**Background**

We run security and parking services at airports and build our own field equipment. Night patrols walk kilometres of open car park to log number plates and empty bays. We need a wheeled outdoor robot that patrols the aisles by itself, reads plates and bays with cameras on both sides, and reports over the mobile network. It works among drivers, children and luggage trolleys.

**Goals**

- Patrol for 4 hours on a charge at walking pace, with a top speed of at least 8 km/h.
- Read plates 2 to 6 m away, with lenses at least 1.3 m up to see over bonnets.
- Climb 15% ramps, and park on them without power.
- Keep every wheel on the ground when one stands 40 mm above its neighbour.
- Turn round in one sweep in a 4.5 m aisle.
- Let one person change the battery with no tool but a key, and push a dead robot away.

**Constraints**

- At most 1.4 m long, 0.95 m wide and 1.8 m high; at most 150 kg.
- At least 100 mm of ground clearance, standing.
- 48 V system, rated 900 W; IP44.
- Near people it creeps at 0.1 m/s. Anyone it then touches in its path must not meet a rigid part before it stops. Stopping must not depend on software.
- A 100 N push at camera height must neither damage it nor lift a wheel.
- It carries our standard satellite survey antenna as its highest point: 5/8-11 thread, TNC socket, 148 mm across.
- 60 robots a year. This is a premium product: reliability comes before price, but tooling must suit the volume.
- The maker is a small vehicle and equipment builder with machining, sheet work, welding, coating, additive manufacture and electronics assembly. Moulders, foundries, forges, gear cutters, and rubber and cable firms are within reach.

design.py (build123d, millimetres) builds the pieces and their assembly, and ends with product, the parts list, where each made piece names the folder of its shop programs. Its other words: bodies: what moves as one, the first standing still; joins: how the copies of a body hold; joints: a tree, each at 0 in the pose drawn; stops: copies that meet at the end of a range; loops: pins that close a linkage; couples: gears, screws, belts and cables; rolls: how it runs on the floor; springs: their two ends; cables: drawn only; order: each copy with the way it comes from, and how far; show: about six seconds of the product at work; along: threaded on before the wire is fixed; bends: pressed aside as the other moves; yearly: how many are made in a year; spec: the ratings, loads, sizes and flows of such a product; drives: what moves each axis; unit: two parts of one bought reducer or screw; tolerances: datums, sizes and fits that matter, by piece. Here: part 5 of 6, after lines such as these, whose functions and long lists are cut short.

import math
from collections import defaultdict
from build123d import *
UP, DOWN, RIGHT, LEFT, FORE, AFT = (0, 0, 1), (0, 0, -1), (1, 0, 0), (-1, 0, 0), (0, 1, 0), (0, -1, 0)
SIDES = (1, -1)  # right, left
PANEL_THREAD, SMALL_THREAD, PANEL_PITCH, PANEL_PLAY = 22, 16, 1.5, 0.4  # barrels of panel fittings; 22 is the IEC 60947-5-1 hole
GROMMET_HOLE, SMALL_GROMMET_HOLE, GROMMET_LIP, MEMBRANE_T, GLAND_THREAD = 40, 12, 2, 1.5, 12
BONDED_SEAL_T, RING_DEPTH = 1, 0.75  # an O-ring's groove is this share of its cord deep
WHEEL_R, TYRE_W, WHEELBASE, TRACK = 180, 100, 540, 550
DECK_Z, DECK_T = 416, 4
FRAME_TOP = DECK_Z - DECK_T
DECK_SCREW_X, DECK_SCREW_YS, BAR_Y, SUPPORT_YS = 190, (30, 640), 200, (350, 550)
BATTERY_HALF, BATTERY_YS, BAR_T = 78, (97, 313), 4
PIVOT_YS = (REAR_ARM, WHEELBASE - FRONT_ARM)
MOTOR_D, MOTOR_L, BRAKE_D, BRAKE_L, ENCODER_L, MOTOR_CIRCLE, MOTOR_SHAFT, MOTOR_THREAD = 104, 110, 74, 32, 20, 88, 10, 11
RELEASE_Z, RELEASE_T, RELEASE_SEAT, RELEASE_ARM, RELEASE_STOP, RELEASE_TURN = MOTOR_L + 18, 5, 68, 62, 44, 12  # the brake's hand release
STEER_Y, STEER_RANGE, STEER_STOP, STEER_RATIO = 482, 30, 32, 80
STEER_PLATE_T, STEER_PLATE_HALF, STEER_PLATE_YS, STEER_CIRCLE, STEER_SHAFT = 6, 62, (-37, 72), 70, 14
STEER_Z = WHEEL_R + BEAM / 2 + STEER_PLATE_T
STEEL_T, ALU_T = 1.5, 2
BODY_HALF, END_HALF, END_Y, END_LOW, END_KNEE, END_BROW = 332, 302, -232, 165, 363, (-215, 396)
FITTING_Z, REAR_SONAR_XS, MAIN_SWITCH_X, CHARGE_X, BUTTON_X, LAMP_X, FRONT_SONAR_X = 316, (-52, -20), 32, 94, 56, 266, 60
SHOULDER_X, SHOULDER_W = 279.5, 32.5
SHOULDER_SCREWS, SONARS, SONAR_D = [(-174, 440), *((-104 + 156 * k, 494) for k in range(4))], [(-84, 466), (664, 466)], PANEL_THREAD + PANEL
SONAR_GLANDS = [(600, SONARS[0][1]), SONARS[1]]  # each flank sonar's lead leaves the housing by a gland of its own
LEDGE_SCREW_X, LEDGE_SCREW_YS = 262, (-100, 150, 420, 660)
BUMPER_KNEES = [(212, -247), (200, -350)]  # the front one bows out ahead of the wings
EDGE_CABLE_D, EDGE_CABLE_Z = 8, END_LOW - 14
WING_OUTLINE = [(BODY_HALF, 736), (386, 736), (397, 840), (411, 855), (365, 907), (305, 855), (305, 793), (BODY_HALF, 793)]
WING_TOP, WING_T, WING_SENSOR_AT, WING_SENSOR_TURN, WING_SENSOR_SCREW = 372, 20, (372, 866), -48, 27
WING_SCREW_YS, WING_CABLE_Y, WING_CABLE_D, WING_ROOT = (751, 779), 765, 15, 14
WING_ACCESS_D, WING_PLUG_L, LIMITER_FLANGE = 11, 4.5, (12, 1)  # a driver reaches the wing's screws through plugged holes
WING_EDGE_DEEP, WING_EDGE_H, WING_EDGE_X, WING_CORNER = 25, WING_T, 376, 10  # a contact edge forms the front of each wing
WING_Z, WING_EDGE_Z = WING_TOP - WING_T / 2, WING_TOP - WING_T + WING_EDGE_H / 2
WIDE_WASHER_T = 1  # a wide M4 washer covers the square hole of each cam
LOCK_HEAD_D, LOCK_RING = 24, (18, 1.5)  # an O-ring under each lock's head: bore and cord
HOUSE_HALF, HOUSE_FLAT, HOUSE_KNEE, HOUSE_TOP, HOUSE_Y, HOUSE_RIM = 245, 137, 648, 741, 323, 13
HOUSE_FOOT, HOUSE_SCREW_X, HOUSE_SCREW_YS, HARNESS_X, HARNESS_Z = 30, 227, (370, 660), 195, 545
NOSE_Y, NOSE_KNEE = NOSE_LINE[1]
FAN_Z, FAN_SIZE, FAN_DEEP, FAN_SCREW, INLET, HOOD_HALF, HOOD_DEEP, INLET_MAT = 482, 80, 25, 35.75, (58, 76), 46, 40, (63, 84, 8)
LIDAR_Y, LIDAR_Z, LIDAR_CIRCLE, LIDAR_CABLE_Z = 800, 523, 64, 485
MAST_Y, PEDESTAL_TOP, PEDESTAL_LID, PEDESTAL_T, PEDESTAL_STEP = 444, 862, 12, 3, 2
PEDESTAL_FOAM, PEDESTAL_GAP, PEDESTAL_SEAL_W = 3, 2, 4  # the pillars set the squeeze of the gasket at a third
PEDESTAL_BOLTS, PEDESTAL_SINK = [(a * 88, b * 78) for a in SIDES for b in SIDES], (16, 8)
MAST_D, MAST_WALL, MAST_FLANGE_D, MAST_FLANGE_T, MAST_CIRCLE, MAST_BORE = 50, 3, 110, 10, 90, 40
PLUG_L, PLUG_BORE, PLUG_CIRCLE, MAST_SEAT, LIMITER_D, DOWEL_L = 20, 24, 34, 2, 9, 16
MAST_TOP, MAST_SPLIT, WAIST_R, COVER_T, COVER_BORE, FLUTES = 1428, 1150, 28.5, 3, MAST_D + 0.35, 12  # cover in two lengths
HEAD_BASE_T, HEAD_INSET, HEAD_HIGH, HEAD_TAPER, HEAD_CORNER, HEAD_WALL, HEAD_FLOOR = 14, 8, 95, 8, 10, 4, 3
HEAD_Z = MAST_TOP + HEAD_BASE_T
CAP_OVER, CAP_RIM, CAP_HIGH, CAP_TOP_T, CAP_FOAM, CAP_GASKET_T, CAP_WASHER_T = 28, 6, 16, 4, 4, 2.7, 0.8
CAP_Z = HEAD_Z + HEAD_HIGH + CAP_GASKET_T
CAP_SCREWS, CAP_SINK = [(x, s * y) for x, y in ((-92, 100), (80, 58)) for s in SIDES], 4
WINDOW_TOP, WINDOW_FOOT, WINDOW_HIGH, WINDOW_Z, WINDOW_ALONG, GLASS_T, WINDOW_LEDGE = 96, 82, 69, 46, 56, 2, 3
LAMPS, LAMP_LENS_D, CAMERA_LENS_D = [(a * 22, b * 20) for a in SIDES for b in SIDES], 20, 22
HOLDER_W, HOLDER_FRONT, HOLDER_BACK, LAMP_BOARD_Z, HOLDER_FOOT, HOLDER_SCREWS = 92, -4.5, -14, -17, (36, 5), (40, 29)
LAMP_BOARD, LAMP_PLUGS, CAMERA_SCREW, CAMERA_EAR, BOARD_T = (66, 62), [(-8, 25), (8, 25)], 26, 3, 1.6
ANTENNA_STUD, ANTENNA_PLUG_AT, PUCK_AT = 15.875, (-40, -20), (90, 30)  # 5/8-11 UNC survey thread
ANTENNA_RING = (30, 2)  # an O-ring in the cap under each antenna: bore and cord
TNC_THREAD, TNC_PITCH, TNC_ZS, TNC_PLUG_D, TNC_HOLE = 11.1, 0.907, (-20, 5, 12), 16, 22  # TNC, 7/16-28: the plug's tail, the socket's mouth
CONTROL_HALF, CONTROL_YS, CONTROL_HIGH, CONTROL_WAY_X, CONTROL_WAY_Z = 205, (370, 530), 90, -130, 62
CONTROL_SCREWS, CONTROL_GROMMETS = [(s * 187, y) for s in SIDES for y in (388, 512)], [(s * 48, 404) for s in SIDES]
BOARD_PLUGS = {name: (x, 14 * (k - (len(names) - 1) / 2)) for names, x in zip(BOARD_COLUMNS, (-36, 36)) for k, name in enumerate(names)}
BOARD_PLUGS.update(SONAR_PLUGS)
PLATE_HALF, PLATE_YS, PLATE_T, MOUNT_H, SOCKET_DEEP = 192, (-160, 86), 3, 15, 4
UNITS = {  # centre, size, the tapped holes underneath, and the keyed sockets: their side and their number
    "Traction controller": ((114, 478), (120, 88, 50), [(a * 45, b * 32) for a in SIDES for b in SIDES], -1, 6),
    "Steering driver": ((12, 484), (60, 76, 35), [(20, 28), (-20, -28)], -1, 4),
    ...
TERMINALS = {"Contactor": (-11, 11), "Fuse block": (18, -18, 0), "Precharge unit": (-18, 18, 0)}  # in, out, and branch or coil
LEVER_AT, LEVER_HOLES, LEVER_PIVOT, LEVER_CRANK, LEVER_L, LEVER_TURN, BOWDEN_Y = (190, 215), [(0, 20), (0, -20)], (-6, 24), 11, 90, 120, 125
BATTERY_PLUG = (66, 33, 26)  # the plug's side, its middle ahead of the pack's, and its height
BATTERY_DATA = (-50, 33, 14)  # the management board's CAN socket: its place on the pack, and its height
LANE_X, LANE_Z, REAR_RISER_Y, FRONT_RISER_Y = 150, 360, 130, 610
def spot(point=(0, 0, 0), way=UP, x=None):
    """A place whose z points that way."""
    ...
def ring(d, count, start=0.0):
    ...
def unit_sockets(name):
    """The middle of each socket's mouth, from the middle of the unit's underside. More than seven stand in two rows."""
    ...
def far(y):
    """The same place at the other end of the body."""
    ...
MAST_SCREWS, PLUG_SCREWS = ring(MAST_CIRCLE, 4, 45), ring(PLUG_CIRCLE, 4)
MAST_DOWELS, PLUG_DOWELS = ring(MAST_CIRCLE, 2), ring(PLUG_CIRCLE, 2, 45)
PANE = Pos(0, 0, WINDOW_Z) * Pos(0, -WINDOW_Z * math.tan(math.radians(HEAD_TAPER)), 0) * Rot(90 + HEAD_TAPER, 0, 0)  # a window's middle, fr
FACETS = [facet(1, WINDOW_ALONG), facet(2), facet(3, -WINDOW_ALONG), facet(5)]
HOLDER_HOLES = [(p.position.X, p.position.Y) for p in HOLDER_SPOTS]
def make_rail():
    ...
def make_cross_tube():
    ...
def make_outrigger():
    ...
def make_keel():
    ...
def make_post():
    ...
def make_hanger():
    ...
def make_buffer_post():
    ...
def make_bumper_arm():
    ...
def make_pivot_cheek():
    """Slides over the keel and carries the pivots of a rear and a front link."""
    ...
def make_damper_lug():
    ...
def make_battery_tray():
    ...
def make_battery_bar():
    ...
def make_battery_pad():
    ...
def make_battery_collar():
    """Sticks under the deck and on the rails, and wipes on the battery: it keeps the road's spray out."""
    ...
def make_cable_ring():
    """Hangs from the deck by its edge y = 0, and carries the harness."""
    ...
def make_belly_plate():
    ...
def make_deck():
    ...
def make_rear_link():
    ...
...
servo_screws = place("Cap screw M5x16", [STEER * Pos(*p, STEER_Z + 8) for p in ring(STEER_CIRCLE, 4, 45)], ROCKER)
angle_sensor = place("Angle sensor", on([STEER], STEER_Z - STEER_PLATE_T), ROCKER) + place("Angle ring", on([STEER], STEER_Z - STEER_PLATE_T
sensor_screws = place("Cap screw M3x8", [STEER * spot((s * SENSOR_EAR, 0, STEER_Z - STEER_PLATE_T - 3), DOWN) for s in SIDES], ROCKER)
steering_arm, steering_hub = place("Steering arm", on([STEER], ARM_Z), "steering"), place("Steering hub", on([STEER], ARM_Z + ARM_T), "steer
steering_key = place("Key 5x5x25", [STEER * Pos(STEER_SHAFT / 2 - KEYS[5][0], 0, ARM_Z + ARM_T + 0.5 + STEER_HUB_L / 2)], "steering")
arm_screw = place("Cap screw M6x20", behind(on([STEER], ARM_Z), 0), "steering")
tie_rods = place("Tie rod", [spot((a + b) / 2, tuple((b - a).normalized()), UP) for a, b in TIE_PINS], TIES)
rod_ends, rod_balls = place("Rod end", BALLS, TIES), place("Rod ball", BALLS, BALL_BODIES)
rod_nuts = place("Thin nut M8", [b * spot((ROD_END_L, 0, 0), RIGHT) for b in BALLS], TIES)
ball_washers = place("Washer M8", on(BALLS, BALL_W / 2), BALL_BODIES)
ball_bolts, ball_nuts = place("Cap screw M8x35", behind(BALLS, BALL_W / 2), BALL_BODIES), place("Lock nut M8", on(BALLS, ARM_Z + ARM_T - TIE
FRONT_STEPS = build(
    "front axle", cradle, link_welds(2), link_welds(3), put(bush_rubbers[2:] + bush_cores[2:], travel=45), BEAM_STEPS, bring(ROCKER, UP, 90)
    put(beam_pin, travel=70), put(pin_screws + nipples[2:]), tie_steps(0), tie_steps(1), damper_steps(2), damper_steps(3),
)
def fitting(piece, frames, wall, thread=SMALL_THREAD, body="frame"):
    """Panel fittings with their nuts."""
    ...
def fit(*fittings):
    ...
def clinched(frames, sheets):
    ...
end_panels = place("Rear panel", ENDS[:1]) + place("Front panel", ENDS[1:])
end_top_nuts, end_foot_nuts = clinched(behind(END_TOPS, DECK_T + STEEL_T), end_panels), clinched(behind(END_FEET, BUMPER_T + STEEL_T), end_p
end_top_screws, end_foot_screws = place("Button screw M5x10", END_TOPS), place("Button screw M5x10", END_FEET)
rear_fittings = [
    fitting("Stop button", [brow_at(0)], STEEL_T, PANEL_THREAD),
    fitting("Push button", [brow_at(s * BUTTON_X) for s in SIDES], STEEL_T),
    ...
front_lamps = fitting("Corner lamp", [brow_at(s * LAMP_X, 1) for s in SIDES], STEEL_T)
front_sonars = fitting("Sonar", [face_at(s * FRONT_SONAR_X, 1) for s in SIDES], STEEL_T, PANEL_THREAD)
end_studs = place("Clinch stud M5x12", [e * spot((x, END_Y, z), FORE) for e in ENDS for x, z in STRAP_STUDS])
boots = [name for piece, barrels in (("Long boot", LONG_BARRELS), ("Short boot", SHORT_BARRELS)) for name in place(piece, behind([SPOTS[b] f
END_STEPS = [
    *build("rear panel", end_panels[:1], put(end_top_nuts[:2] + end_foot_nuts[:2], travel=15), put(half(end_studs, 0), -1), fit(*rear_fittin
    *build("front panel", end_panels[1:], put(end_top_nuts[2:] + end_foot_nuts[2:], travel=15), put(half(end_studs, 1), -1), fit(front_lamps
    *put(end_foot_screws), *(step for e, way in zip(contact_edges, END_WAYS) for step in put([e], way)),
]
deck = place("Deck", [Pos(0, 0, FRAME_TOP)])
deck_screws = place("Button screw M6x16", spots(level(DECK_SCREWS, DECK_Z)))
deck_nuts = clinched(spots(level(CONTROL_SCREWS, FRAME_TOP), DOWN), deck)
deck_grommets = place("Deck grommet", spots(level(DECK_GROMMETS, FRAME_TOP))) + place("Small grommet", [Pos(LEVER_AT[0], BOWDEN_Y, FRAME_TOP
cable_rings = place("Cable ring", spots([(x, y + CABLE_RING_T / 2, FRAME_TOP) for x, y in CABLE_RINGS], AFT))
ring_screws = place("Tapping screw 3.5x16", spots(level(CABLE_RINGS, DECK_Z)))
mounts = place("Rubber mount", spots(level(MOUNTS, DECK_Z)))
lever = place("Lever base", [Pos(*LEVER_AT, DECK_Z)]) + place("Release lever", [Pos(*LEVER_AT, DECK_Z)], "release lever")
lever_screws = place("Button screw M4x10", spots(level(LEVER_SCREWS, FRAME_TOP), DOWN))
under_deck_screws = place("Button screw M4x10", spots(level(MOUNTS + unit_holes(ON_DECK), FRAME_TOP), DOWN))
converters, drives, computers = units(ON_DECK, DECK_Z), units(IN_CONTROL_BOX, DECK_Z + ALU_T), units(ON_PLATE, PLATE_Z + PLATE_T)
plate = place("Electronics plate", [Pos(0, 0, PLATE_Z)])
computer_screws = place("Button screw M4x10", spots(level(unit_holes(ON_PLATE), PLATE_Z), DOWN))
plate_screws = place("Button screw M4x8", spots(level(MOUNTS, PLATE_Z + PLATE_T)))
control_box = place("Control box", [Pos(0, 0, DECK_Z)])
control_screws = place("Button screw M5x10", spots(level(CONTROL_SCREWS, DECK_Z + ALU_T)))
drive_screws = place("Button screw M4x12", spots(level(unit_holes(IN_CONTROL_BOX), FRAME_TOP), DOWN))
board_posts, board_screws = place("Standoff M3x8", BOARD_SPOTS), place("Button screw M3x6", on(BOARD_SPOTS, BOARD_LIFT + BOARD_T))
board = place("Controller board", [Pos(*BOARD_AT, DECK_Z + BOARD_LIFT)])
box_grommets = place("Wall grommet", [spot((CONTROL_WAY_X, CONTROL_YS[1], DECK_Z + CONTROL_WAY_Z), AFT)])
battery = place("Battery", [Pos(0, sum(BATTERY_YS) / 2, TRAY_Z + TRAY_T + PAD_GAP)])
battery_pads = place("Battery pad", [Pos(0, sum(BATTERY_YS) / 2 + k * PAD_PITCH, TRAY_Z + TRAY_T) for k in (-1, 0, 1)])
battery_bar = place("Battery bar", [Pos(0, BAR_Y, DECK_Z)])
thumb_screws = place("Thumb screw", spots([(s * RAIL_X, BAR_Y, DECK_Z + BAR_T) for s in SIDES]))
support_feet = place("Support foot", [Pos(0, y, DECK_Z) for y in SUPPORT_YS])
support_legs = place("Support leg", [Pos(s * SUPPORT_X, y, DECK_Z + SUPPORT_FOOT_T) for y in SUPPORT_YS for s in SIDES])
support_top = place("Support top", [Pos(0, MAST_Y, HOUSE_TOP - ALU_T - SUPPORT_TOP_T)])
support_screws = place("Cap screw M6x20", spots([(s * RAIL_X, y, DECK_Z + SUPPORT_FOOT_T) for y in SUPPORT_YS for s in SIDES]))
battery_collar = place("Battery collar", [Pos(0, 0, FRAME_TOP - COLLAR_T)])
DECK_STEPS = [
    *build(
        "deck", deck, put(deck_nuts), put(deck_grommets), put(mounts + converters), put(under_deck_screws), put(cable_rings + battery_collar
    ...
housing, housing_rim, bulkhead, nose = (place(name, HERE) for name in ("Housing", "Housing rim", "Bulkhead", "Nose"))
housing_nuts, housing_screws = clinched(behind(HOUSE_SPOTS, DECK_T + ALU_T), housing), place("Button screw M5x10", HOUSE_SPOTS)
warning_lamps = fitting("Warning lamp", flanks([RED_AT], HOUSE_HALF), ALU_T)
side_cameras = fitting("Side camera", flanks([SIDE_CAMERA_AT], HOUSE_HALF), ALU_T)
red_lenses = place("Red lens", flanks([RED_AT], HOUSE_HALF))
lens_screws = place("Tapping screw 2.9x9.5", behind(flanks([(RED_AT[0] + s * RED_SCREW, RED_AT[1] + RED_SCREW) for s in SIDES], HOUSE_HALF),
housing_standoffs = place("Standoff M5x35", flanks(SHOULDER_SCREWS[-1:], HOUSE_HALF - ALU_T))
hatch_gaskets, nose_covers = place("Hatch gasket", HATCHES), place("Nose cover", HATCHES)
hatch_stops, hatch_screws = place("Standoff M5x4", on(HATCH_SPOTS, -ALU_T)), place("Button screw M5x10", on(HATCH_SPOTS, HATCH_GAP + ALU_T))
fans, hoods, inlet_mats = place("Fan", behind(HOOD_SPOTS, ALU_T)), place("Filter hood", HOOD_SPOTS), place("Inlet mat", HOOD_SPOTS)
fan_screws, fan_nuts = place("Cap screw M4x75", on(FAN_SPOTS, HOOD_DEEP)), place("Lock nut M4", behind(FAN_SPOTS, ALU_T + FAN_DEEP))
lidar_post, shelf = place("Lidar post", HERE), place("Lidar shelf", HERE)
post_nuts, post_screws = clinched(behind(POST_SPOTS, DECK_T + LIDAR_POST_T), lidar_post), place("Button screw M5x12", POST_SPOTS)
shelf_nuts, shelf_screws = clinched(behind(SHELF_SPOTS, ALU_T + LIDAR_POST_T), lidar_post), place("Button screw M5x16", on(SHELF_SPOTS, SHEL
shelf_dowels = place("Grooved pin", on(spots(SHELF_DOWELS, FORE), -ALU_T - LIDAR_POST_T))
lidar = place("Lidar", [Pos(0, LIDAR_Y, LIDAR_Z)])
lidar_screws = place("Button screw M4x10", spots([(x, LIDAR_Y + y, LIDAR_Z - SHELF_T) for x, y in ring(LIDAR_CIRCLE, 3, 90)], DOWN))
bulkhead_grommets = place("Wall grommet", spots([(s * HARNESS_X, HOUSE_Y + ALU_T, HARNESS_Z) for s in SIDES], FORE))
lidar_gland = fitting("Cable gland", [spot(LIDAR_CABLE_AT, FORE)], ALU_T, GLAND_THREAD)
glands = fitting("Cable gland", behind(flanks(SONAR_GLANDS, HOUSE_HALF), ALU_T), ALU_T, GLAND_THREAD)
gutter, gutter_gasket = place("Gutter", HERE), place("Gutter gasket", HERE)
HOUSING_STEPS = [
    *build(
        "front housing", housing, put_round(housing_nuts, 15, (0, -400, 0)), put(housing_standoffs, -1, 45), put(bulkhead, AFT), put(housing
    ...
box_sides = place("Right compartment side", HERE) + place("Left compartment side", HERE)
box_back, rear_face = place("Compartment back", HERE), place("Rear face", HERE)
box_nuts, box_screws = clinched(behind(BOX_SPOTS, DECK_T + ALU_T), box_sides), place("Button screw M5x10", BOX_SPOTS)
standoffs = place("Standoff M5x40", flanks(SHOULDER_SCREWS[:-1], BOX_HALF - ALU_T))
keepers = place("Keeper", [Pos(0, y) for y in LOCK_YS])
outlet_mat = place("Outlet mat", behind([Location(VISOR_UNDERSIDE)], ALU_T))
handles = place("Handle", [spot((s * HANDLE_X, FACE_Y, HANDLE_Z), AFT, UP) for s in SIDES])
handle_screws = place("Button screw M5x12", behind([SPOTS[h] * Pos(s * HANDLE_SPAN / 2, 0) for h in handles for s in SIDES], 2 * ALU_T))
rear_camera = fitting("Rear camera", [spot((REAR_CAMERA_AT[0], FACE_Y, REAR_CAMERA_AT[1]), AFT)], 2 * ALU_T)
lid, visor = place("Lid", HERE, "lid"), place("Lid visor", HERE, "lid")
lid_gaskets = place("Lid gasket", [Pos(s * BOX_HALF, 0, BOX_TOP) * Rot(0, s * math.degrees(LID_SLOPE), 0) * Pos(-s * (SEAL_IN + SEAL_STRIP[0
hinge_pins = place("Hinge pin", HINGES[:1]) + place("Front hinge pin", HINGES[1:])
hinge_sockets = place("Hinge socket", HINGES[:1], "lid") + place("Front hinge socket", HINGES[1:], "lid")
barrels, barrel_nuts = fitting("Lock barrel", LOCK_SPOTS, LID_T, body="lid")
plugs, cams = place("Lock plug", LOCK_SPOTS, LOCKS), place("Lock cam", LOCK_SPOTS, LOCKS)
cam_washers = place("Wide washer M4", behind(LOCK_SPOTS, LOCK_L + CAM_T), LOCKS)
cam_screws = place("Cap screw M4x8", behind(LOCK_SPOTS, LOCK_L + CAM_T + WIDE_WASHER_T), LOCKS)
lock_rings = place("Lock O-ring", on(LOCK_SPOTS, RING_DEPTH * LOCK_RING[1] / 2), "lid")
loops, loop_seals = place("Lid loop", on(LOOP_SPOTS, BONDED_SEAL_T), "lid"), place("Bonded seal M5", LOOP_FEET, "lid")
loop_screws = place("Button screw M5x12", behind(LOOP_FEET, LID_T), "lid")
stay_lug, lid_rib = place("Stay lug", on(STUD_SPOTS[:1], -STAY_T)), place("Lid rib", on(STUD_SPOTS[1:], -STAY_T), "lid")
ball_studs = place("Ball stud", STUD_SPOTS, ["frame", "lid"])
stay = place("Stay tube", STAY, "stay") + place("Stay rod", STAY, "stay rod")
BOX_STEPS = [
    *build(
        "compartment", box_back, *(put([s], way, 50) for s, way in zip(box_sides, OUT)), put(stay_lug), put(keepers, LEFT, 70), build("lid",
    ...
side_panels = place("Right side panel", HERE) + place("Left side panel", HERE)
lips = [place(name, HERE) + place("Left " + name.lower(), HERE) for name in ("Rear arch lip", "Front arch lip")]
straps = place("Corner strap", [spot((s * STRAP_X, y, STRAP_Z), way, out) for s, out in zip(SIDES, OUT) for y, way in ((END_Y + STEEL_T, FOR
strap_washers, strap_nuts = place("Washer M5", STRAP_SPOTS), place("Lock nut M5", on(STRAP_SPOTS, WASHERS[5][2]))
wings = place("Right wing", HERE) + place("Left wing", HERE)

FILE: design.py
WING_SPOTS = flanks([(y, WING_Z) for y in WING_SCREW_YS], BODY_HALF)
wing_limiters, wing_bolts = place("Wing limiter", WING_SPOTS), place("Wing bolt", on(WING_SPOTS, WING_ROOT + LIMITER_FLANGE[1]))
wing_plugs = place("Wing plug", [p * Pos(0, 0, wing_flank(p.position.Y) - BODY_HALF - 0.5) for p in WING_SPOTS])
wing_edges = place("Wing edge", [Pos(0, 0, WING_EDGE_Z) * Rot(0, 90 - 90 * s, 0) for s in SIDES])
SENSOR_SPOTS = [Pos(s * WING_SENSOR_AT[0], WING_SENSOR_AT[1], WING_TOP - WING_T) * Rot(0, 0, 90 + s * (WING_SENSOR_TURN - 90)) for s in SIDES]
corner_sensors = place("Corner sensor", SENSOR_SPOTS)
corner_screws = place("Tapping screw 3.5x16", behind([p * Pos(s * WING_SENSOR_SCREW, 0) for p in SENSOR_SPOTS for s in SIDES], 6))
shoulders = place("Right shoulder", HERE) + place("Left shoulder", HERE)
LEDGE_SPOTS = spots([(s * LEDGE_SCREW_X, y, FRAME_TOP) for s in SIDES for y in LEDGE_SCREW_YS], DOWN)
ledge_nuts, ledge_screws = clinched(behind(LEDGE_SPOTS, DECK_T + 2 * STEEL_T), shoulders), place("Button screw M5x12", LEDGE_SPOTS)
shoulder_screws = place("Shoulder screw", flanks(SHOULDER_SCREWS, SHOULDER_X))
side_sonars = fitting("Sonar", flanks(SONARS, SHOULDER_X), STEEL_T, PANEL_THREAD)
for these in (*lips, straps):
    join("weld", these, side_panels)
join("glue", wing_edges, wings)
join("glue", wing_limiters, wings)
join("press", wing_plugs, wings)


def flank_steps(k):
    hand, way, back = HANDS[k], OUT[k], OUT[1 - k]
    return [
        *build(f"{hand} side", [side_panels[k]], put([pair[k] for pair in lips] + half(straps, k), back, 100)), *bring(f"{hand} side", way, 100),
        *put_round(half(strap_washers, k), 50, (0, 0, -200)), *put_round(half(strap_nuts, k), 50, (0, 0, -200)),
        *build(f"{hand} wing", [wings[k]], put_round(half(wing_limiters, k), 16, (0, 0, -40)), put([corner_sensors[k]], DOWN), put(half(corner_screws, k), travel=60), put([wing_edges[k]], FORE)), *bring(f"{hand} wing", way, 40),
        *put(half(wing_bolts, k), travel=80), *put(half(wing_plugs, k)),
        *build(f"{hand} shoulder", [shoulders[k]], put(half(ledge_nuts, k), travel=15), fit([half(names, k) for names in side_sonars])), *bring(f"{hand} shoulder", way, 100),
        *put(half(ledge_screws, k)), *put(half(shoulder_screws, k)),
    ]


# Pedestal, mast and head
MAST, HEAD = Pos(0, MAST_Y), Pos(0, MAST_Y, HEAD_Z)
pedestal_walls = place("Pedestal wall", on([MAST], HOUSE_TOP + PEDESTAL_GAP)) + place("Pedestal front", on([MAST], HOUSE_TOP + PEDESTAL_GAP))
pedestal_gasket = place("Pedestal gasket", on([MAST], HOUSE_TOP))
pedestal_top = place("Pedestal top", on([MAST], PEDESTAL_TOP))
pillars = place("Pillar", [MAST * Pos(*p, HOUSE_TOP) for p in PEDESTAL_BOLTS])
bolt_seals = place("Bonded seal M8", [MAST * Pos(*p, PEDESTAL_TOP - PEDESTAL_SINK[1]) for p in PEDESTAL_BOLTS])
pedestal_bolts = place("Pedestal bolt", on([SPOTS[seal] for seal in bolt_seals], BONDED_SEAL_T))
mast_foot, mast_tube = place("Mast foot", on([MAST], PEDESTAL_TOP)), place("Mast tube", on([MAST], PEDESTAL_TOP + MAST_SEAT))
mast_plug, mast_flange = (place(name, on([MAST], MAST_TOP - MAST_FLANGE_T)) for name in ("Mast plug", "Mast flange"))
foot_screws = place("Cap screw M6x25", [MAST * spot((*p, PEDESTAL_TOP - PEDESTAL_LID), DOWN) for p in MAST_SCREWS])
foot_dowels, plug_dowels, head_dowels = (
    place("Dowel 5x16", [MAST * Pos(*p, z - DOWEL_L / 2) for p in points]) for points, z in ((MAST_DOWELS, PEDESTAL_TOP), (PLUG_DOWELS, MAST_TOP - MAST_FLANGE_T), (MAST_DOWELS, MAST_TOP))
)
limiters = place("Compression limiter", [MAST * Pos(*p, MAST_TOP) for p in MAST_SCREWS])
plug_screws = place("Cap screw M5x25", [MAST * Pos(*p, MAST_TOP) for p in PLUG_SCREWS])
mast_covers = place("Lower mast cover", on([MAST], PEDESTAL_TOP)) + place("Upper mast cover", on([MAST], MAST_SPLIT))

head_base, head_shell = place("Head base", on([MAST], MAST_TOP)), place("Head shell", [HEAD])
head_washers = place("Wide washer M6", [HEAD * Pos(*p, HEAD_FLOOR) for p in MAST_SCREWS])
head_screws = place("Cap screw M6x30", on([SPOTS[w] for w in head_washers], 1.6))
PANES = [HEAD * f * PANE for f in FACETS]
windows, holders = place("Window", PANES), place("Camera holder", [HEAD * f for f in FACETS])
lamp_lenses, cover_glasses = place("Lamp lens", [p * Pos(*at) for p in PANES for at in LAMPS]), place("Cover glass", on(PANES, -GLASS_T))
lamp_boards, cameras = (place(name, on(PANES, LAMP_BOARD_Z - BOARD_T)) for name in ("Lamp board", "Head camera"))
camera_screws = place("Tapping screw 2.9x13", behind([p * Pos(s * CAMERA_SCREW, 0) for p in PANES for s in SIDES], BOARD_T + CAMERA_EAR - LAMP_BOARD_Z))
holder_screws = place("Tapping screw 3.5x16", [HEAD * Pos(*p, HEAD_FLOOR + HOLDER_FOOT[1]) for p in HOLDER_HOLES])
cap_gasket, cap = place("Cap gasket", on([HEAD], HEAD_HIGH)), place("Head cap", on([MAST], CAP_Z))
cap_inserts = place("Insert M4x6", [MAST * Pos(*p, CAP_Z) for p in CAP_SCREWS])
cap_washers = place("Sealing washer M4", [MAST * Pos(*p, CAP_Z + CAP_HIGH - CAP_SINK) for p in CAP_SCREWS])
cap_screws = place("Button screw M4x20", on([SPOTS[w] for w in cap_washers], CAP_WASHER_T))
cap_grommet = place("Cap grommet", [MAST * Pos(*ANTENNA_PLUG_AT, CAP_Z + CAP_HIGH - CAP_TOP_T)])
antenna_plug = place("Antenna plug", [MAST * Pos(*ANTENNA_PLUG_AT, CAP_Z + CAP_HIGH)])
antenna = place("Antenna", on([MAST], CAP_Z + CAP_HIGH))
antenna_rings = place("Antenna O-ring", [MAST * Pos(*at, CAP_Z + CAP_HIGH - RING_DEPTH * ANTENNA_RING[1] / 2) for at in ((0, 0), PUCK_AT)])
antenna_bolt = place("Antenna bolt", behind(on([MAST], CAP_Z + CAP_HIGH), CAP_TOP_T))
puck = fitting("Puck antenna", [MAST * Pos(*PUCK_AT, CAP_Z + CAP_HIGH)], CAP_TOP_T)
join("weld", pedestal_walls[:1] + mast_foot + mast_plug, pedestal_walls[1:] + mast_tube * 2)
for these, those in ((pedestal_gasket, housing), (pedestal_walls + pillars, pedestal_top), (mast_covers, mast_tube), (windows + cap_gasket, head_shell), (lamp_lenses, windows), (cover_glasses, windows)):
    join("glue", these, those)
join("press", cap_inserts, head_shell)  # melted in with a hot tip
join("press", foot_dowels + plug_dowels + head_dowels, pedestal_top + mast_plug + mast_flange)
join("snap", cap_grommet, cap)


def camera_steps(k):
    name = f"camera {k + 1}"
    return build(name, [holders[k]], put([lamp_boards[k]], -1), put([cameras[k]], -1), put(half(camera_screws, k, 4))) + bring(name, UP, 110) + put(half(holder_screws, k, 4), UP, 110)


MAST_STEPS = [
    *build(
        "pedestal", pedestal_top, put(pillars, DOWN), build("pedestal wall", pedestal_walls[:1], put(pedestal_walls[1:], FORE)), bring("pedestal wall", DOWN, 130), put(foot_dowels),
        build("mast", mast_tube, put(mast_foot, DOWN), put(mast_plug), put(plug_dowels)), bring("mast", UP, 40), put(foot_screws, travel=140),
    ),
    *put(pedestal_gasket), *bring("pedestal", UP, 130), *put(bolt_seals), *put(pedestal_bolts, UP, 140), *put(mast_covers[:1], UP, 580), *put(mast_covers[1:], UP, 290),
    *build("mast flange", mast_flange, put(head_dowels)), *bring("mast flange", UP, 40), *put(plug_screws), *put(head_base), *put(limiters),
    *build("head", head_shell, put(cap_inserts), put(windows), put(cover_glasses, -1), put(cap_gasket)), *bring("head", UP, 40), *put(head_washers, UP, 110), *put(head_screws, UP, 130),
    *(step for k in range(len(FACETS)) for step in camera_steps(k)), *put(lamp_lenses),
    *build("cap", cap, put(antenna_rings), fit(puck), put(cap_grommet), put(antenna), put(antenna_bolt), put(antenna_plug, DOWN)), *bring("cap", UP, 40), *put(cap_washers), *put(cap_screws),
]

ORDER = [
    *FRAME_STEPS[0]["steps"], *REAR_STEPS, *bring("rear axle", DOWN, 260), *FRONT_STEPS, *bring("front axle", DOWN, 260),
    *put(pivot_bolts + high_bolts, travel=70), *put_round(pivot_nuts, 20, (0, 0, -80)), *put(high_nuts, travel=20), *put(belly, DOWN), *put(belly_screws),
    *END_STEPS, *DECK_STEPS, *HOUSING_STEPS, *BOX_STEPS, *flank_steps(0), *flank_steps(1), *MAST_STEPS,
    *(step for k in range(4) for step in put([tyres[k], rims[k], wheel_trims[k], valves[k]], OUT[k % 2], 130)), *put(wheel_nuts),
]

# ---------------------------------------------------------------- harness

CABLES, BEND_RATIO = [], 3.3
RED_LEAD, BLACK_LEAD, GREY_LEAD, NETWORK_LEAD, MOTOR_LEAD = "red rubber", "black rubber", "grey plastic", "blue plastic", "orange plastic"
BOX_WAY_Z, AISLE_Y, AISLE_Z, CROSSING_Y, END_WAY_Y = DECK_Z + CONTROL_WAY_Z, -15, 505, 585, -176


def cable(d, finish, *corners, moving=(None, 0), ends=None):
    """A cable from corner to corner, with each corner rounded. moving: the body that carries its last corners, and how many. ends: the bodies that a pull wire joins."""
    points = [Vector(p) for p in corners]
    ways = [(b - a).normalized() for a, b in zip(points, points[1:])]
    marks = [(0, points[0], ways[0])]
    for k in range(1, len(ways)):
        back = BEND_RATIO * d * math.tan(math.radians(ways[k - 1].get_angle(ways[k])) / 2)
        if back > 0.3:
            marks += [(k, points[k] - ways[k - 1] * back, ways[k - 1]), (k, points[k] + ways[k] * back, ways[k])]
    marks.append((len(ways), points[-1], ways[-1]))
    through = [[moving[0] if k >= len(points) - moving[1] else "frame", [round(v, 1) for v in p], [round(v, 3) for v in way]] for k, p, way in marks]
    if ends:
        through[0][0], through[-1][0] = ends
    CABLES.append({"d": d, "finish": finish, "through": through})


def bundle(pitch, *corners):
    """A way that several cables share: gives the corners for one after the other, side by side."""
    points = [Vector(p) for p in corners]
    ways = [(b - a).normalized() for a, b in zip(points, points[1:])]
    for slot in [(0, 0), *ring(2 * pitch, 6), *ring(2 * math.sqrt(3) * pitch, 6, 30), *ring(4 * pitch, 6)]:
        aside, run = (spot(way=tuple(ways[0])) * Pos(*slot)).position, []
        for point, before, after in zip(points, ways[:1] + ways, ways + ways[-1:]):
            aside -= before * (aside.dot(after) / (1 + before.dot(after)))
            run.append(point + aside)
            aside -= after * aside.dot(after)
        yield run


def lead(frame, *lengths):
    """Points along a place's own z."""
    return [(frame * Pos(0, 0, length)).position for length in lengths]


def at_height(point, z):
    return Vector(point.X, point.Y, z)


def socket(name, k, d=4.5, z=AISLE_Z):
    """Out of a unit's socket, and up to that height."""
    mouth, bend = lead(SPOTS[name + "-1"] * spot(unit_sockets(name)[k], (0, UNITS[name][3], 0)), 0, BEND_RATIO * d + 1)
    return [mouth, bend, at_height(bend, z)]


def terminals(name):
    return [(SPOTS[name + "-1"] * Pos(x, 0, UNITS[name][1][2])).position for x in TERMINALS[name]]


def plug(name, z=BOX_WAY_Z):
    """Up from a socket of the controller board."""
    foot = (SPOTS[board[0]] * Pos(*BOARD_PLUGS[name], BOARD_T)).position
    return [foot, at_height(foot, z)]


def tail(copy, barrel_l, d):
    """From behind a panel fitting to the end of its barrel."""
    return lead(SPOTS[copy], -barrel_l - BEND_RATIO * d - 2, -barrel_l)

def battery_pole(k):
    x, ahead, high = BATTERY_PLUG
    y, z = sum(BATTERY_YS) / 2 + ahead + 9 * k, DECK_Z + high - 7
    return [(x, y, z), (LANE_X + 8 * k, y, z), (LANE_X + 8 * k, REAR_RISER_Y, z)]


def turn_off(run, y):
    """Where a run under the deck passes that y."""
    return Vector(run[-1].X, y, run[-1].Z)


DOWN_RIGHT, DOWN_LEFT = (bundle(pitch, (x, y, DECK_Z + 40), (x, y, z), (s * LANE_X, y, z), (s * LANE_X, END_WAY_Y + 30, z)) for pitch, z, s, (x, y) in zip((11, 6), (LANE_Z, LANE_Z + 11), SIDES, CONTROL_GROMMETS))
DOWN_REAR = bundle(7.5, (-LANE_X, REAR_RISER_Y, DECK_Z + 40), (-LANE_X, REAR_RISER_Y, LANE_Z - 9), (-LANE_X, END_WAY_Y + 30, LANE_Z - 9))
FORWARD = bundle(5.5, (CONTROL_WAY_X, CONTROL_YS[1] - 4, BOX_WAY_Z), (CONTROL_WAY_X, CROSSING_Y - 22, BOX_WAY_Z))
RISERS = [bundle(7.5, (s * LANE_X, FRONT_RISER_Y, DECK_Z + 30), (s * LANE_X, FRONT_RISER_Y, LANE_Z), (s * LANE_X, far(END_WAY_Y), LANE_Z)) for s in SIDES]
THROUGH = [bundle(7, (s * HARNESS_X, AISLE_Y + 60, HARNESS_Z), (s * HARNESS_X, CONTROL_YS[0], HARNESS_Z)) for s in SIDES]
UP_MAST = bundle(5.5, (HARNESS_X, MAST_Y, HARNESS_Z), (0, MAST_Y, HARNESS_Z), (0, MAST_Y, HEAD_Z + 10))
PORTS = iter(range(1, UNITS["Network switch"][4]))


def down_from(start, lane):
    """Down through a grommet, and aft under the deck."""
    run = next(lane)
    return [*start, at_height(run[0], Vector(start[-1]).Z), *run[1:]]


def to_rear(name, k):
    run = down_from(plug(name), (DOWN_RIGHT, DOWN_LEFT)[k])
    return [*run[:-1], turn_off(run, END_WAY_Y)]


def forward_from(name):
    return plug(name) + next(FORWARD)


def to_front(k):
    """Down through the deck on that side, and on to the front panel."""
    run = next(RISERS[k])
    return [at_height(run[0], BOX_WAY_Z), *run[1:]]


def from_switch(k):
    return socket("Network switch", next(PORTS)) + next(THROUGH[k])


def through_bulkhead(start):
    """From a unit on the deck, up and forward into the housing."""
    near, beyond = next(THROUGH[1])
    return [*start, Vector(near.X, Vector(start[-1]).Y + 40, near.Z), beyond]


def up_mast(run):
    rise = next(UP_MAST)
    return [*run, Vector(run[-1].X, rise[0].Y, rise[0].Z), *rise[1:]]


def wire_axles():
    """Motor, brake, encoder and steering: each hangs in a loop by its axle's pivot. A sheathed wire pulls the brake's release."""
    motor_face = SPOTS[stator[0]].position
    for d, finish, start, x, reach in (
        (8, MOTOR_LEAD, socket("Traction controller", 5, 8, DECK_Z + 27)[:2], MOTOR_L - 17, MOTOR_D / 2 + 10),
        (4, GREY_LEAD, socket("Traction controller", 4, 4, BOX_WAY_Z), MOTOR_L + BRAKE_L + ENCODER_L / 2, 25),
        (4, BLACK_LEAD, plug("brake", BOX_WAY_Z + 18), MOTOR_L + 6, BRAKE_D / 2),
    ):
        run, end = down_from(start, DOWN_RIGHT), motor_face + (x, reach, 0)
        loop = turn_off(run, PIVOT_YS[0] + 20)
        cable(d, finish, *run[:-1], loop, at_height(loop, WHEEL_R + 20), (end.X, 110, WHEEL_R + 20), (end.X, 50, end.Z), end, moving=(AXLES[0], 3))
    servo_plug, angle_plug = Vector(0, STEER_Y - 38, STEER_Z + 134), Vector(0, STEER_Y - 24, STEER_Z - STEER_PLATE_T - 6)
    run = down_from(socket("Steering driver", 2, 5, BOX_WAY_Z), DOWN_RIGHT)[:-3]
    cable(5, MOTOR_LEAD, *run, at_height(run[-1], WHEEL_R + 60), (0, run[-1].Y, WHEEL_R + 60), (0, run[-1].Y, servo_plug.Z), servo_plug, moving=(ROCKER, 3))
    run = down_from(plug("angle sensor"), DOWN_LEFT)[:-3]
    cable(3.5, GREY_LEAD, *run, at_height(run[-1], WHEEL_R + 70), (-40, PIVOT_YS[1], WHEEL_R + 40), (0, PIVOT_YS[1] + 30, angle_plug.Z), angle_plug, moving=(ROCKER, 2))
    crank = SPOTS[lever[1]].position + (0, LEVER_PIVOT[0] - 4, LEVER_PIVOT[1] - LEVER_CRANK)
    arm = motor_face + (RELEASE_Z + RELEASE_T / 2, 6, RELEASE_ARM)
    down = Vector(crank.X, BOWDEN_Y, crank.Z)
    cable(4.5, BLACK_LEAD, crank, down, at_height(down, arm.Z + 20), (arm.X, 60, arm.Z), arm, moving=(AXLES[0], 2), ends=("release lever", "brake release"))


def wire_48_volts():
    """48 V."""
    fuse_in, fuse_out, branch = terminals("Fuse block")
    plus, minus, charge = (battery_pole(k) for k in (0, 1, -1))
    feed_in, feed_out = ([(x, y, z) for y, z in ((END_WAY_Y + 66, LANE_Z + 6), (END_WAY_Y + 18, FITTING_Z), (END_Y + 32, FITTING_Z))] for x in (MAIN_SWITCH_X + 6, MAIN_SWITCH_X - 6))
    cable(6, RED_LEAD, *plus, (LANE_X, REAR_RISER_Y, LANE_Z + 14), (LANE_X, END_WAY_Y + 110, LANE_Z + 14), *feed_in)
    run = down_from([fuse_in, at_height(fuse_in, BOX_WAY_Z)], DOWN_REAR)
    cable(6, RED_LEAD, *run[:-1], turn_off(run, END_WAY_Y + 130), (-LANE_X + 30, END_WAY_Y + 100, LANE_Z + 12), *feed_out)
    run = down_from(socket("Traction controller", 3, 6, DECK_Z + 27)[:2], DOWN_RIGHT)
    cable(6, BLACK_LEAD, *run[:-1], (minus[-1][0], REAR_RISER_Y, run[-1].Z), *minus[::-1])
    cable(5, RED_LEAD, *charge, (charge[-1][0], REAR_RISER_Y, LANE_Z - 10), (charge[-1][0], END_WAY_Y, LANE_Z - 10), *tail(rear_fittings[5][0][0], 22, 9))
    feed, live = ([stud + (0, 0, 21), stud] for stud in terminals("Contactor"))
    cable(6, RED_LEAD, *through_bulkhead([fuse_out, at_height(fuse_out, AISLE_Z)]), at_height(feed[0], HARNESS_Z), feed[1])
    for stud, pole in zip(terminals("Precharge unit"), (feed, live)):
        cable(3, RED_LEAD, stud, at_height(stud, pole[0].Z), *pole)
    cable(6, RED_LEAD, *socket("Traction controller", 0, 6, live[0].Z), *live)
    cable(5, RED_LEAD, *socket("Steering driver", 0, 5, live[0].Z), *live)
    cable(5, BLACK_LEAD, *socket("Steering driver", 3, 5, BOX_WAY_Z), *socket("Traction controller", 2, 5, BOX_WAY_Z)[::-1])
    cable(5, RED_LEAD, *through_bulkhead([branch, at_height(branch, AISLE_Z)]), (-HARNESS_X, CROSSING_Y - 10, HARNESS_Z), *socket("Converter 12 V", 0, 5, HARNESS_Z)[::-1])
    start = socket("Traction controller", 2, 5, BOX_WAY_Z + 14)
    cable(5, BLACK_LEAD, *start, (CONTROL_WAY_X, start[-1].Y + 20, start[-1].Z), *next(FORWARD), *socket("Converter 12 V", 3, 5, BOX_WAY_Z)[::-1])


def wire_low_volts():
    """12 V and 5 V."""
    cable(5, RED_LEAD, *forward_from("supply"), *socket("Converter 12 V", 1, 5, BOX_WAY_Z)[::-1])
    cable(5, RED_LEAD, *socket("Fuse strip", 0, 5), *next(THROUGH[1]), (-HARNESS_X, CROSSING_Y, HARNESS_Z), *socket("Converter 12 V", 2, 5, HARNESS_Z)[::-1])
    for finish, a, b in (
        (RED_LEAD, ("Fuse strip", 1), ("Computer", 4)), (RED_LEAD, ("Fuse strip", 2), ("Network switch", 0)), (RED_LEAD, ("Fuse strip", 3), ("Router", 0)),
        (RED_LEAD, ("Fuse strip", 4), ("Converter 5 V", 1)), (RED_LEAD, ("Converter 5 V", 0), ("Satellite receiver", 0)),
        (GREY_LEAD, ("Satellite receiver", 1), ("Computer", 2)), (GREY_LEAD, ("Inertial unit", 0), ("Computer", 1)),
        (NETWORK_LEAD, ("Computer", 3), ("Network switch", next(PORTS))), (NETWORK_LEAD, ("Router", 1), ("Network switch", next(PORTS))),
    ):
        height = AISLE_Z - 14 + 4.5 * (len(CABLES) % 5)
        cable(4, finish, *socket(*a, 4, height), *socket(*b, 4, height)[::-1])

def wire_controls():
    """CAN bus to computer, battery and drives; contactor, push buttons and marker lamps."""
    data = SPOTS[battery[0]].position + BATTERY_DATA[:2]
    cable(4, GREY_LEAD, *through_bulkhead([at_height(data, z) for z in (DECK_Z + BATTERY_DATA[2], AISLE_Z)]), *plug("battery", HARNESS_Z)[::-1])
    run = down_from(plug("computer"), DOWN_LEFT)
    riser = turn_off(run, REAR_RISER_Y + 14)
    cable(4, GREY_LEAD, *run[:-1], riser, at_height(riser, AISLE_Z), *socket("Computer", 0, 4)[::-1])
    cable(4, GREY_LEAD, *plug("drives", BOX_WAY_Z + 12), *socket("Steering driver", 1, 4, BOX_WAY_Z + 12)[::-1])
    cable(4, GREY_LEAD, *socket("Steering driver", 1, 4, BOX_WAY_Z), *socket("Traction controller", 1, 4, BOX_WAY_Z)[::-1])
    for name, high in (("contactor", 36), ("mirror contact", 45)):
        pole = SPOTS[drives[2]].position + (-21, 0, high)
        cable(3, BLACK_LEAD, *plug(name, pole.Z), pole - (12, 0, 0), pole)
    coil = terminals("Precharge unit")[2]
    cable(3, BLACK_LEAD, *plug("precharge", BOX_WAY_Z - 8), at_height(coil, BOX_WAY_Z - 8), coil)
    for k in range(2):
        cable(3, BLACK_LEAD, *to_rear("push buttons", 1), *tail(rear_fittings[1][0][k], 22, 5))
        cable(3, BLACK_LEAD, *to_rear("rear lamps", k), *tail(rear_fittings[2][0][k], 16, 5))
        cable(3, BLACK_LEAD, *forward_from("front lamps"), *to_front(1 - k), *tail(front_lamps[0][k], 16, 5))


def wing_root(k, run, aside):
    """From the riser on that side, out into the wing."""
    return [at_height(run[0], HARNESS_Z), *run[1:-1], *(Vector(x, WING_CABLE_Y + aside, WING_Z) for x in (run[-1].X, SIDES[k] * (WING_EDGE_X if aside > 0 else WING_SENSOR_AT[0])))]


def wire_stops():
    """Each stop device has a lead of its own to the safety relay."""
    def relay(k, d, z=AISLE_Z):
        return socket("Safety relay", k, d, z)

    cable(6, GREY_LEAD, *through_bulkhead(relay(0, 6)), *plug("safety relay", HARNESS_Z)[::-1])
    for k, s in enumerate(SIDES):
        run = wing_root(k, to_front(k), 2.5)
        cable(3, BLACK_LEAD, *through_bulkhead(relay(1 + k, 3)), (-HARNESS_X, CROSSING_Y, HARNESS_Z), *run[:-1], at_height(run[-1], WING_EDGE_Z), (run[-1].X, WING_OUTLINE[4][1] - 12, WING_EDGE_Z))
    rear_edge, front_edge = ([(-LANE_X, end(y), EDGE_CABLE_Z) for y in (END_WAY_Y + 6, knee[1])] for end, knee in zip((float, far), BUMPER_KNEES))
    run = to_front(1)
    cable(3.5, BLACK_LEAD, *through_bulkhead(relay(3, 3.5)), at_height(run[0], HARNESS_Z), *run[1:-1], turn_off(run, front_edge[0][1]), *front_edge)
    run = down_from(relay(4, 3.5)[:1], DOWN_REAR)
    cable(3.5, BLACK_LEAD, *run[:-1], turn_off(run, rear_edge[0][1]), *rear_edge)
    run = down_from(relay(5, 4.5)[:1], DOWN_REAR)
    cable(4.5, BLACK_LEAD, *run[:-1], turn_off(run, END_WAY_Y), *tail(rear_fittings[0][0][0], 36, 7.5))
    run = down_from(relay(7, 3)[:1], DOWN_REAR)
    cable(3, BLACK_LEAD, *run[:-1], turn_off(run, END_WAY_Y), *(p - (0, 0, 6) for p in tail(rear_fittings[5][0][0], 22, 7.5)))
    switch, run = SPOTS[lever[0]].position + (9, -34, 4), relay(6, 3)
    cable(3, BLACK_LEAD, *run, *((x, PLATE_YS[1] - 16, AISLE_Z) for x in (run[-1].X, switch.X)), *(Vector(switch.X, switch.Y - 14, z) for z in (AISLE_Z, switch.Z)), switch)


def wire_lamps_and_sonars():
    """Lamps, fans and sonars; each sonar has a lead of its own."""
    for k, s in enumerate(SIDES):
        inside = tail(warning_lamps[0][k], 14, 5)
        cable(3, BLACK_LEAD, *forward_from("warning lamps"), (inside[0].X, CROSSING_Y, inside[0].Z), *inside)
        fan = SPOTS[fans[k]].position + (0, -12, FAN_SIZE / 2)
        cable(3, BLACK_LEAD, *forward_from("fans"), (fan.X, CROSSING_Y + 50, fan.Z + 18), fan + (0, 0, 18), fan)
        (y, z), gland, lane = SONARS[0], SONAR_GLANDS[0], s * (SHOULDER_X - 17)
        cable(3.5, GREY_LEAD, *forward_from(f"{HANDS[k]} sonars"), *tail(half(side_sonars[0], k)[1], 22, 16))
        cable(3.5, GREY_LEAD, *forward_from(f"{HANDS[k]} sonars"), (s * (HOUSE_HALF - 45), *gland), (lane, *gland), (lane, y + PANEL_THREAD / 2, z))
        cable(3.5, GREY_LEAD, *to_rear("rear sonars", 1), *tail(rear_fittings[3][0][k], 22, 6))
        cable(3.5, GREY_LEAD, *forward_from("front sonars"), *to_front(1 - k), *tail(front_sonars[0][k], 22, 6))


def wire_network():
    """Network."""
    inside = tail(rear_camera[0][0], 14, 3.5)
    cable(3.5, NETWORK_LEAD, *socket("Network switch", next(PORTS)), at_height(inside[0], AISLE_Z), *inside)
    for k, s in list(enumerate(SIDES))[::-1]:
        cable(4.5, NETWORK_LEAD, *from_switch(k), (s * HARNESS_X, SUPPORT_YS[1], HARNESS_Z), *tail(side_cameras[0][k], 14, 6))
        sensor = SENSOR_SPOTS[k].position
        cable(4.5, NETWORK_LEAD, *from_switch(k), *wing_root(k, to_front(k), -1.5), (sensor.X, sensor.Y - 70, WING_Z), sensor + (0, -46, -7), sensor + (0, -32, -7))
    cable(4.5, NETWORK_LEAD, *from_switch(1), (-HARNESS_X, CROSSING_Y, HARNESS_Z), (0, NOSE_Y - 40, LIDAR_CABLE_Z), (0, LIDAR_Y, LIDAR_CABLE_Z), (0, LIDAR_Y, LIDAR_Z))


def wire_head():
    """Mast and head."""
    tnc = lead(SPOTS[antenna_plug[0]], TNC_ZS[0])[0]
    for unit, end, z in (("Satellite receiver", tnc, CAP_Z - 24), ("Router", lead(SPOTS[puck[0][0]], -12)[0], CAP_Z - 9)):
        run = up_mast(socket(unit, 2) + next(THROUGH[0]))
        cable(3, BLACK_LEAD, *run[:-1], at_height(run[-1], z), at_height(end, z), end)
    for camera in cameras:
        run, back = up_mast(from_switch(0)), lead(SPOTS[camera], -26)[0]
        cable(4.5, NETWORK_LEAD, *run[:-1], at_height(run[-1], back.Z + 7), back)
    lamp_sockets = [[SPOTS[b] * Pos(*p) for p in LAMP_PLUGS] for b in lamp_boards]
    run, first = next(UP_MAST), lead(lamp_sockets[0][0], -20, 0)
    cable(3, BLACK_LEAD, *forward_from("head lamps"), (0, CROSSING_Y + 10, run[1].Z), run[1], at_height(run[2], first[0].Z), *first)
    for a, b in zip(lamp_sockets, lamp_sockets[1:]):
        cable(3, BLACK_LEAD, *lead(a[1], 0, -16), *lead(b[0], -16, 0))


for wire_up in (wire_axles, wire_48_volts, wire_low_volts, wire_controls, wire_stops, wire_lamps_and_sonars, wire_network, wire_head):
    wire_up()


if __name__ == "__main__":
    assembly = Compound(children=[
        *copies("Rail", make_rail()),  # Rail
        *copies("Cross tube", make_cross_tube()),  # Cross tube
        *copies("Outrigger", make_outrigger()),  # Outrigger
        *copies("Keel", make_keel()),  # Keel
        *copies("Post", make_post()),  # Post
        *copies("Hanger", make_hanger()),  # Hanger
        *copies("Pivot cheek", make_pivot_cheek()),  # Pivot cheek
        *copies("Damper lug", make_damper_lug()),  # Damper lug
        *copies("Battery tray", make_battery_tray()),  # Battery tray
        *copies("Rear bumper bracket", make_rear_bumper_bracket()),  # Rear bumper bracket
        *copies("Front bumper bracket", make_front_bumper_bracket()),  # Front bumper bracket
        *copies("Bumper rail", make_bumper_rail()),  # Bumper rail
        *copies("Front bumper rail", make_front_bumper_rail()),  # Front bumper rail
        *copies("Bumper arm", make_bumper_arm()),  # Bumper arm
        *copies("Buffer post", make_buffer_post()),  # Buffer post
        *copies("Rear link", make_rear_link()),  # Rear link
        *copies("Front link", make_front_link()),  # Front link
        *copies("Link sleeve", make_link_sleeve()),  # Link sleeve
        *copies("Axle flange", make_axle_flange()),  # Axle flange
        *copies("Axle tube", make_axle_tube()),  # Axle tube
        *copies("Bearing cup", make_bearing_cup()),  # Bearing cup
        *copies("Ballast seat", make_ballast_seat()),  # Ballast seat
        *copies("Ballast", make_ballast()),  # Ballast
        *copies("Front beam", make_front_beam()),  # Front beam
        *copies("Cradle", make_cradle()),  # Cradle
        *copies("Beam sleeve", make_beam_sleeve()),  # Beam sleeve
        *copies("Beam pin", make_beam_pin()),  # Beam pin
        *copies("Stop peg", make_stop_peg()),  # Stop peg
        *copies("Support leg", make_support_leg()),  # Support leg
        *copies("Support foot", make_support_foot()),  # Support foot
        *copies("Support top", make_support_top()),  # Support top
        *copies("Kingpin fork", make_kingpin_fork()),  # Kingpin fork
        *copies("Steering plate", make_steering_plate()),  # Steering plate
        *copies("Knuckle", make_knuckle()),  # Knuckle
        *copies("Knuckle arm", make_knuckle_arm()),  # Knuckle arm
        *copies("Steering arm", make_steering_arm()),  # Steering arm
        *copies("Wing plate", make_wing_plate()),  # Wing plate
        *copies("Left wing plate", make_left_wing_plate()),  # Left wing plate
        *copies("Steering hub", make_steering_hub()),  # Steering hub
        *copies("Battery bar", make_battery_bar()),  # Battery bar
        *copies("Belly plate", make_belly_plate()),  # Belly plate
        *copies("Control box", make_control_box()),  # Control box
        *copies("Electronics plate", make_electronics_plate()),  # Electronics plate
        *copies("Deck", make_deck()),  # Deck
        *copies("Right compartment side", make_right_compartment_side()),  # Right compartment side
        *copies("Left compartment side", make_left_compartment_side()),  # Left compartment side
        *copies("Compartment back", make_compartment_back()),  # Compartment back
        *copies("Rear face", make_rear_face()),  # Rear face
        *copies("Lid", make_lid()),  # Lid
        *copies("Lid visor", make_lid_visor()),  # Lid visor
        *copies("Lid rib", make_lid_rib()),  # Lid rib
        *copies("Stay lug", make_stay_lug()),  # Stay lug
        *copies("Keeper", make_keeper()),  # Keeper
        *copies("Bulkhead", make_bulkhead()),  # Bulkhead
        *copies("Gutter", make_gutter()),  # Gutter
        *copies("Housing", make_housing()),  # Housing
        *copies("Housing rim", make_housing_rim()),  # Housing rim
        *copies("Nose", make_nose()),  # Nose
        *copies("Nose cover", make_nose_cover()),  # Nose cover
        *copies("Lidar post", make_lidar_post()),  # Lidar post
        *copies("Lidar shelf", make_lidar_shelf()),  # Lidar shelf
        *copies("Pedestal wall", make_pedestal_wall()),  # Pedestal wall
        *copies("Pedestal front", make_pedestal_front()),  # Pedestal front
        *copies("Pedestal top", make_pedestal_top()),  # Pedestal top
        *copies("Gear case", make_gear_case()),  # Gear case
        *copies("Gear cover", make_gear_cover()),  # Gear cover
        *copies("Mast foot", make_mast_foot()),  # Mast foot
        *copies("Mast tube", make_mast_tube()),  # Mast tube
        *copies("Mast plug", make_mast_plug()),  # Mast plug
        *copies("Mast flange", make_mast_flange()),  # Mast flange
        *copies("Pillar", make_pillar()),  # Pillar
        *copies("Cable ring", make_cable_ring()),  # Cable ring
        *copies("Rear spring", make_rear_spring()),  # Rear spring
        *copies("Front spring", make_front_spring()),  # Front spring
        *copies("Case gasket", make_case_gasket()),  # Case gasket
        *copies("Motor pinion", make_motor_pinion()),  # Motor pinion
        *copies("Counter gear", make_counter_gear()),  # Counter gear
        *copies("Countershaft", make_countershaft()),  # Countershaft
        *copies("Final gear", make_final_gear()),  # Final gear
        *copies("Gear spacer", make_gear_spacer()),  # Gear spacer
        *copies("Hub spacer", make_hub_spacer()),  # Hub spacer
        *copies("Bearing spacer", make_bearing_spacer()),  # Bearing spacer
        *copies("Axle washer", make_axle_washer()),  # Axle washer
        *copies("Half shaft", make_half_shaft()),  # Half shaft
        *copies("Stub axle", make_stub_axle()),  # Stub axle
        *copies("Kingpin", make_kingpin()),  # Kingpin
        *copies("Rear hub", make_rear_hub()),  # Rear hub
        *copies("Front hub", make_front_hub()),  # Front hub
        *copies("Tie rod", make_tie_rod()),  # Tie rod
        *copies("Rear panel", make_rear_panel()),  # Rear panel
        *copies("Front panel", make_front_panel()),  # Front panel
        *copies("Right side panel", make_right_side_panel()),  # Right side panel
        *copies("Left side panel", make_left_side_panel()),  # Left side panel
        *copies("Rear arch lip", make_rear_arch_lip()),  # Rear arch lip
        *copies("Front arch lip", make_front_arch_lip()),  # Front arch lip
        *copies("Left rear arch lip", make_left_rear_arch_lip()),  # Left rear arch lip
        *copies("Left front arch lip", make_left_front_arch_lip()),  # Left front arch lip
        *copies("Corner strap", make_corner_strap()),  # Corner strap
        *copies("Right shoulder", make_right_shoulder()),  # Right shoulder
        *copies("Left shoulder", make_left_shoulder()),  # Left shoulder
        *copies("Right wing", make_right_wing()),  # Right wing
        *copies("Left wing", make_left_wing()),  # Left wing
        *copies("Lower mast cover", make_lower_mast_cover()),  # Lower mast cover
        *copies("Upper mast cover", make_upper_mast_cover()),  # Upper mast cover
        *copies("Head shell", make_head_shell()),  # Head shell
        *copies("Head cap", make_head_cap()),  # Head cap
        *copies("Head base", make_head_base()),  # Head base
        *copies("Camera holder", make_camera_holder()),  # Camera holder
        *copies("Window", make_window()),  # Window
        *copies("Red lens", make_red_lens()),  # Red lens
        *copies("Pedestal gasket", make_pedestal_gasket()),  # Pedestal gasket
        *copies("Lid gasket", make_lid_gasket()),  # Lid gasket
        *copies("Gutter gasket", make_gutter_gasket()),  # Gutter gasket
        *copies("Cap gasket", make_cap_gasket()),  # Cap gasket
        *copies("Hatch gasket", make_hatch_gasket()),  # Hatch gasket
        *copies("Battery pad", make_battery_pad()),  # Battery pad
        *copies("Battery collar", make_battery_collar()),  # Battery collar
        *copies("Lamp board", make_lamp_board()),  # Lamp board
        *copies("Controller board", make_controller_board()),  # Controller board
        *copies("Cap screw M3x8", make_cap_screw(3, 8)),  # Cap screw M3x8
        *copies("Cap screw M4x8", make_cap_screw(4, 8)),  # Cap screw M4x8
        *copies("Cap screw M4x75", make_cap_screw(4, 75)),  # Cap screw M4x75
        *copies("Cap screw M5x12", make_cap_screw(5, 12)),  # Cap screw M5x12
        *copies("Cap screw M5x16", make_cap_screw(5, 16)),  # Cap screw M5x16
        *copies("Cap screw M5x25", make_cap_screw(5, 25)),  # Cap screw M5x25
        *copies("Cap screw M5x65", make_cap_screw(5, 65)),  # Cap screw M5x65
        *copies("Cap screw M5x120", make_cap_screw(5, 120)),  # Cap screw M5x120
        *copies("Cap screw M6x20", make_cap_screw(6, 20)),  # Cap screw M6x20
        *copies("Cap screw M6x25", make_cap_screw(6, 25)),  # Cap screw M6x25
        *copies("Cap screw M6x30", make_cap_screw(6, 30)),  # Cap screw M6x30
        *copies("Cap screw M8x35", make_cap_screw(8, 35)),  # Cap screw M8x35
        *copies("Cap screw M8x50", make_cap_screw(8, 50)),  # Cap screw M8x50
        *copies("Cap screw M10x65", make_cap_screw(10, 65)),  # Cap screw M10x65
        *copies("Button screw M3x6", make_button_screw(3, 6)),  # Button screw M3x6
        *copies("Button screw M4x8", make_button_screw(4, 8)),  # Button screw M4x8
        *copies("Button screw M4x10", make_button_screw(4, 10)),  # Button screw M4x10
        *copies("Button screw M4x12", make_button_screw(4, 12)),  # Button screw M4x12
        *copies("Button screw M4x20", make_button_screw(4, 20)),  # Button screw M4x20
        *copies("Button screw M5x10", make_button_screw(5, 10)),  # Button screw M5x10
        *copies("Button screw M5x12", make_button_screw(5, 12)),  # Button screw M5x12
        *copies("Button screw M5x16", make_button_screw(5, 16)),  # Button screw M5x16
        *copies("Button screw M6x16", make_button_screw(6, 16)),  # Button screw M6x16
        *copies("Shoulder screw", make_button_screw(5, 10)),  # Shoulder screw
        *copies("Tapping screw 2.9x9.5", make_tapping_screw(2.9, 9.5)),  # Tapping screw 2.9x9.5
        *copies("Tapping screw 2.9x13", make_tapping_screw(2.9, 13)),  # Tapping screw 2.9x13
        *copies("Tapping screw 3.5x16", make_tapping_screw(3.5, 16)),  # Tapping screw 3.5x16
        *copies("Pedestal bolt", make_cap_screw(8, 130)),  # Pedestal bolt
        *copies("Wing bolt", make_cap_screw(6, 25)),  # Wing bolt
        *copies("Wing limiter", make_wing_limiter()),  # Wing limiter
        *copies("Wing plug", make_wing_plug()),  # Wing plug
        *copies("Wheel stud", make_hex_bolt(10, 30)),  # Wheel stud
        *copies("Wheel nut", make_wheel_nut()),  # Wheel nut
        *copies("Antenna bolt", make_hex_bolt(ANTENNA_STUD, 22, 24)),  # Antenna bolt
        *copies("Thumb screw", make_thumb_screw()),  # Thumb screw
        *copies("Lock nut M4", make_lock_nut(4)),  # Lock nut M4
        *copies("Lock nut M5", make_lock_nut(5)),  # Lock nut M5
        *copies("Lock nut M8", make_lock_nut(8)),  # Lock nut M8
        *copies("Lock nut M10", make_lock_nut(10)),  # Lock nut M10
        *copies("Lock nut M12", make_lock_nut(12)),  # Lock nut M12
        *copies("Washer M5", make_washer(5)),  # Washer M5
        *copies("Washer M8", make_washer(8)),  # Washer M8
        *copies("Heavy washer M10", make_washer(10)),  # Heavy washer M10
        *copies("Wide washer M4", plain_ring(4.3, 12, 0, WIDE_WASHER_T)),  # Wide washer M4
        *copies("Wide washer M6", plain_ring(6.4, 18, 0, 1.6)),  # Wide washer M6
        *copies("Sealing washer M4", plain_ring(4.3, 9, 0, CAP_WASHER_T)),  # Sealing washer M4
        *copies("Bonded seal M5", plain_ring(5.7, 10, 0, BONDED_SEAL_T)),  # Bonded seal M5
        *copies("Bonded seal M8", plain_ring(8.7, 14, 0, BONDED_SEAL_T)),  # Bonded seal M8
        *copies("Lock O-ring", make_o_ring(*LOCK_RING)),  # Lock O-ring
        *copies("Antenna O-ring", make_o_ring(*ANTENNA_RING)),  # Antenna O-ring
        *copies("Thin nut M8", make_nut(8, 4)),  # Thin nut M8
        *copies("Panel nut M12", make_panel_nut(GLAND_THREAD)),  # Panel nut M12
        *copies("Panel nut M16", make_panel_nut(SMALL_THREAD)),  # Panel nut M16
        *copies("Panel nut M22", make_panel_nut(PANEL_THREAD)),  # Panel nut M22
        *copies("Clinch nut M5", make_clinch_nut(5)),  # Clinch nut M5
        *copies("Clinch stud M5x12", make_clinch_stud(12)),  # Clinch stud M5x12
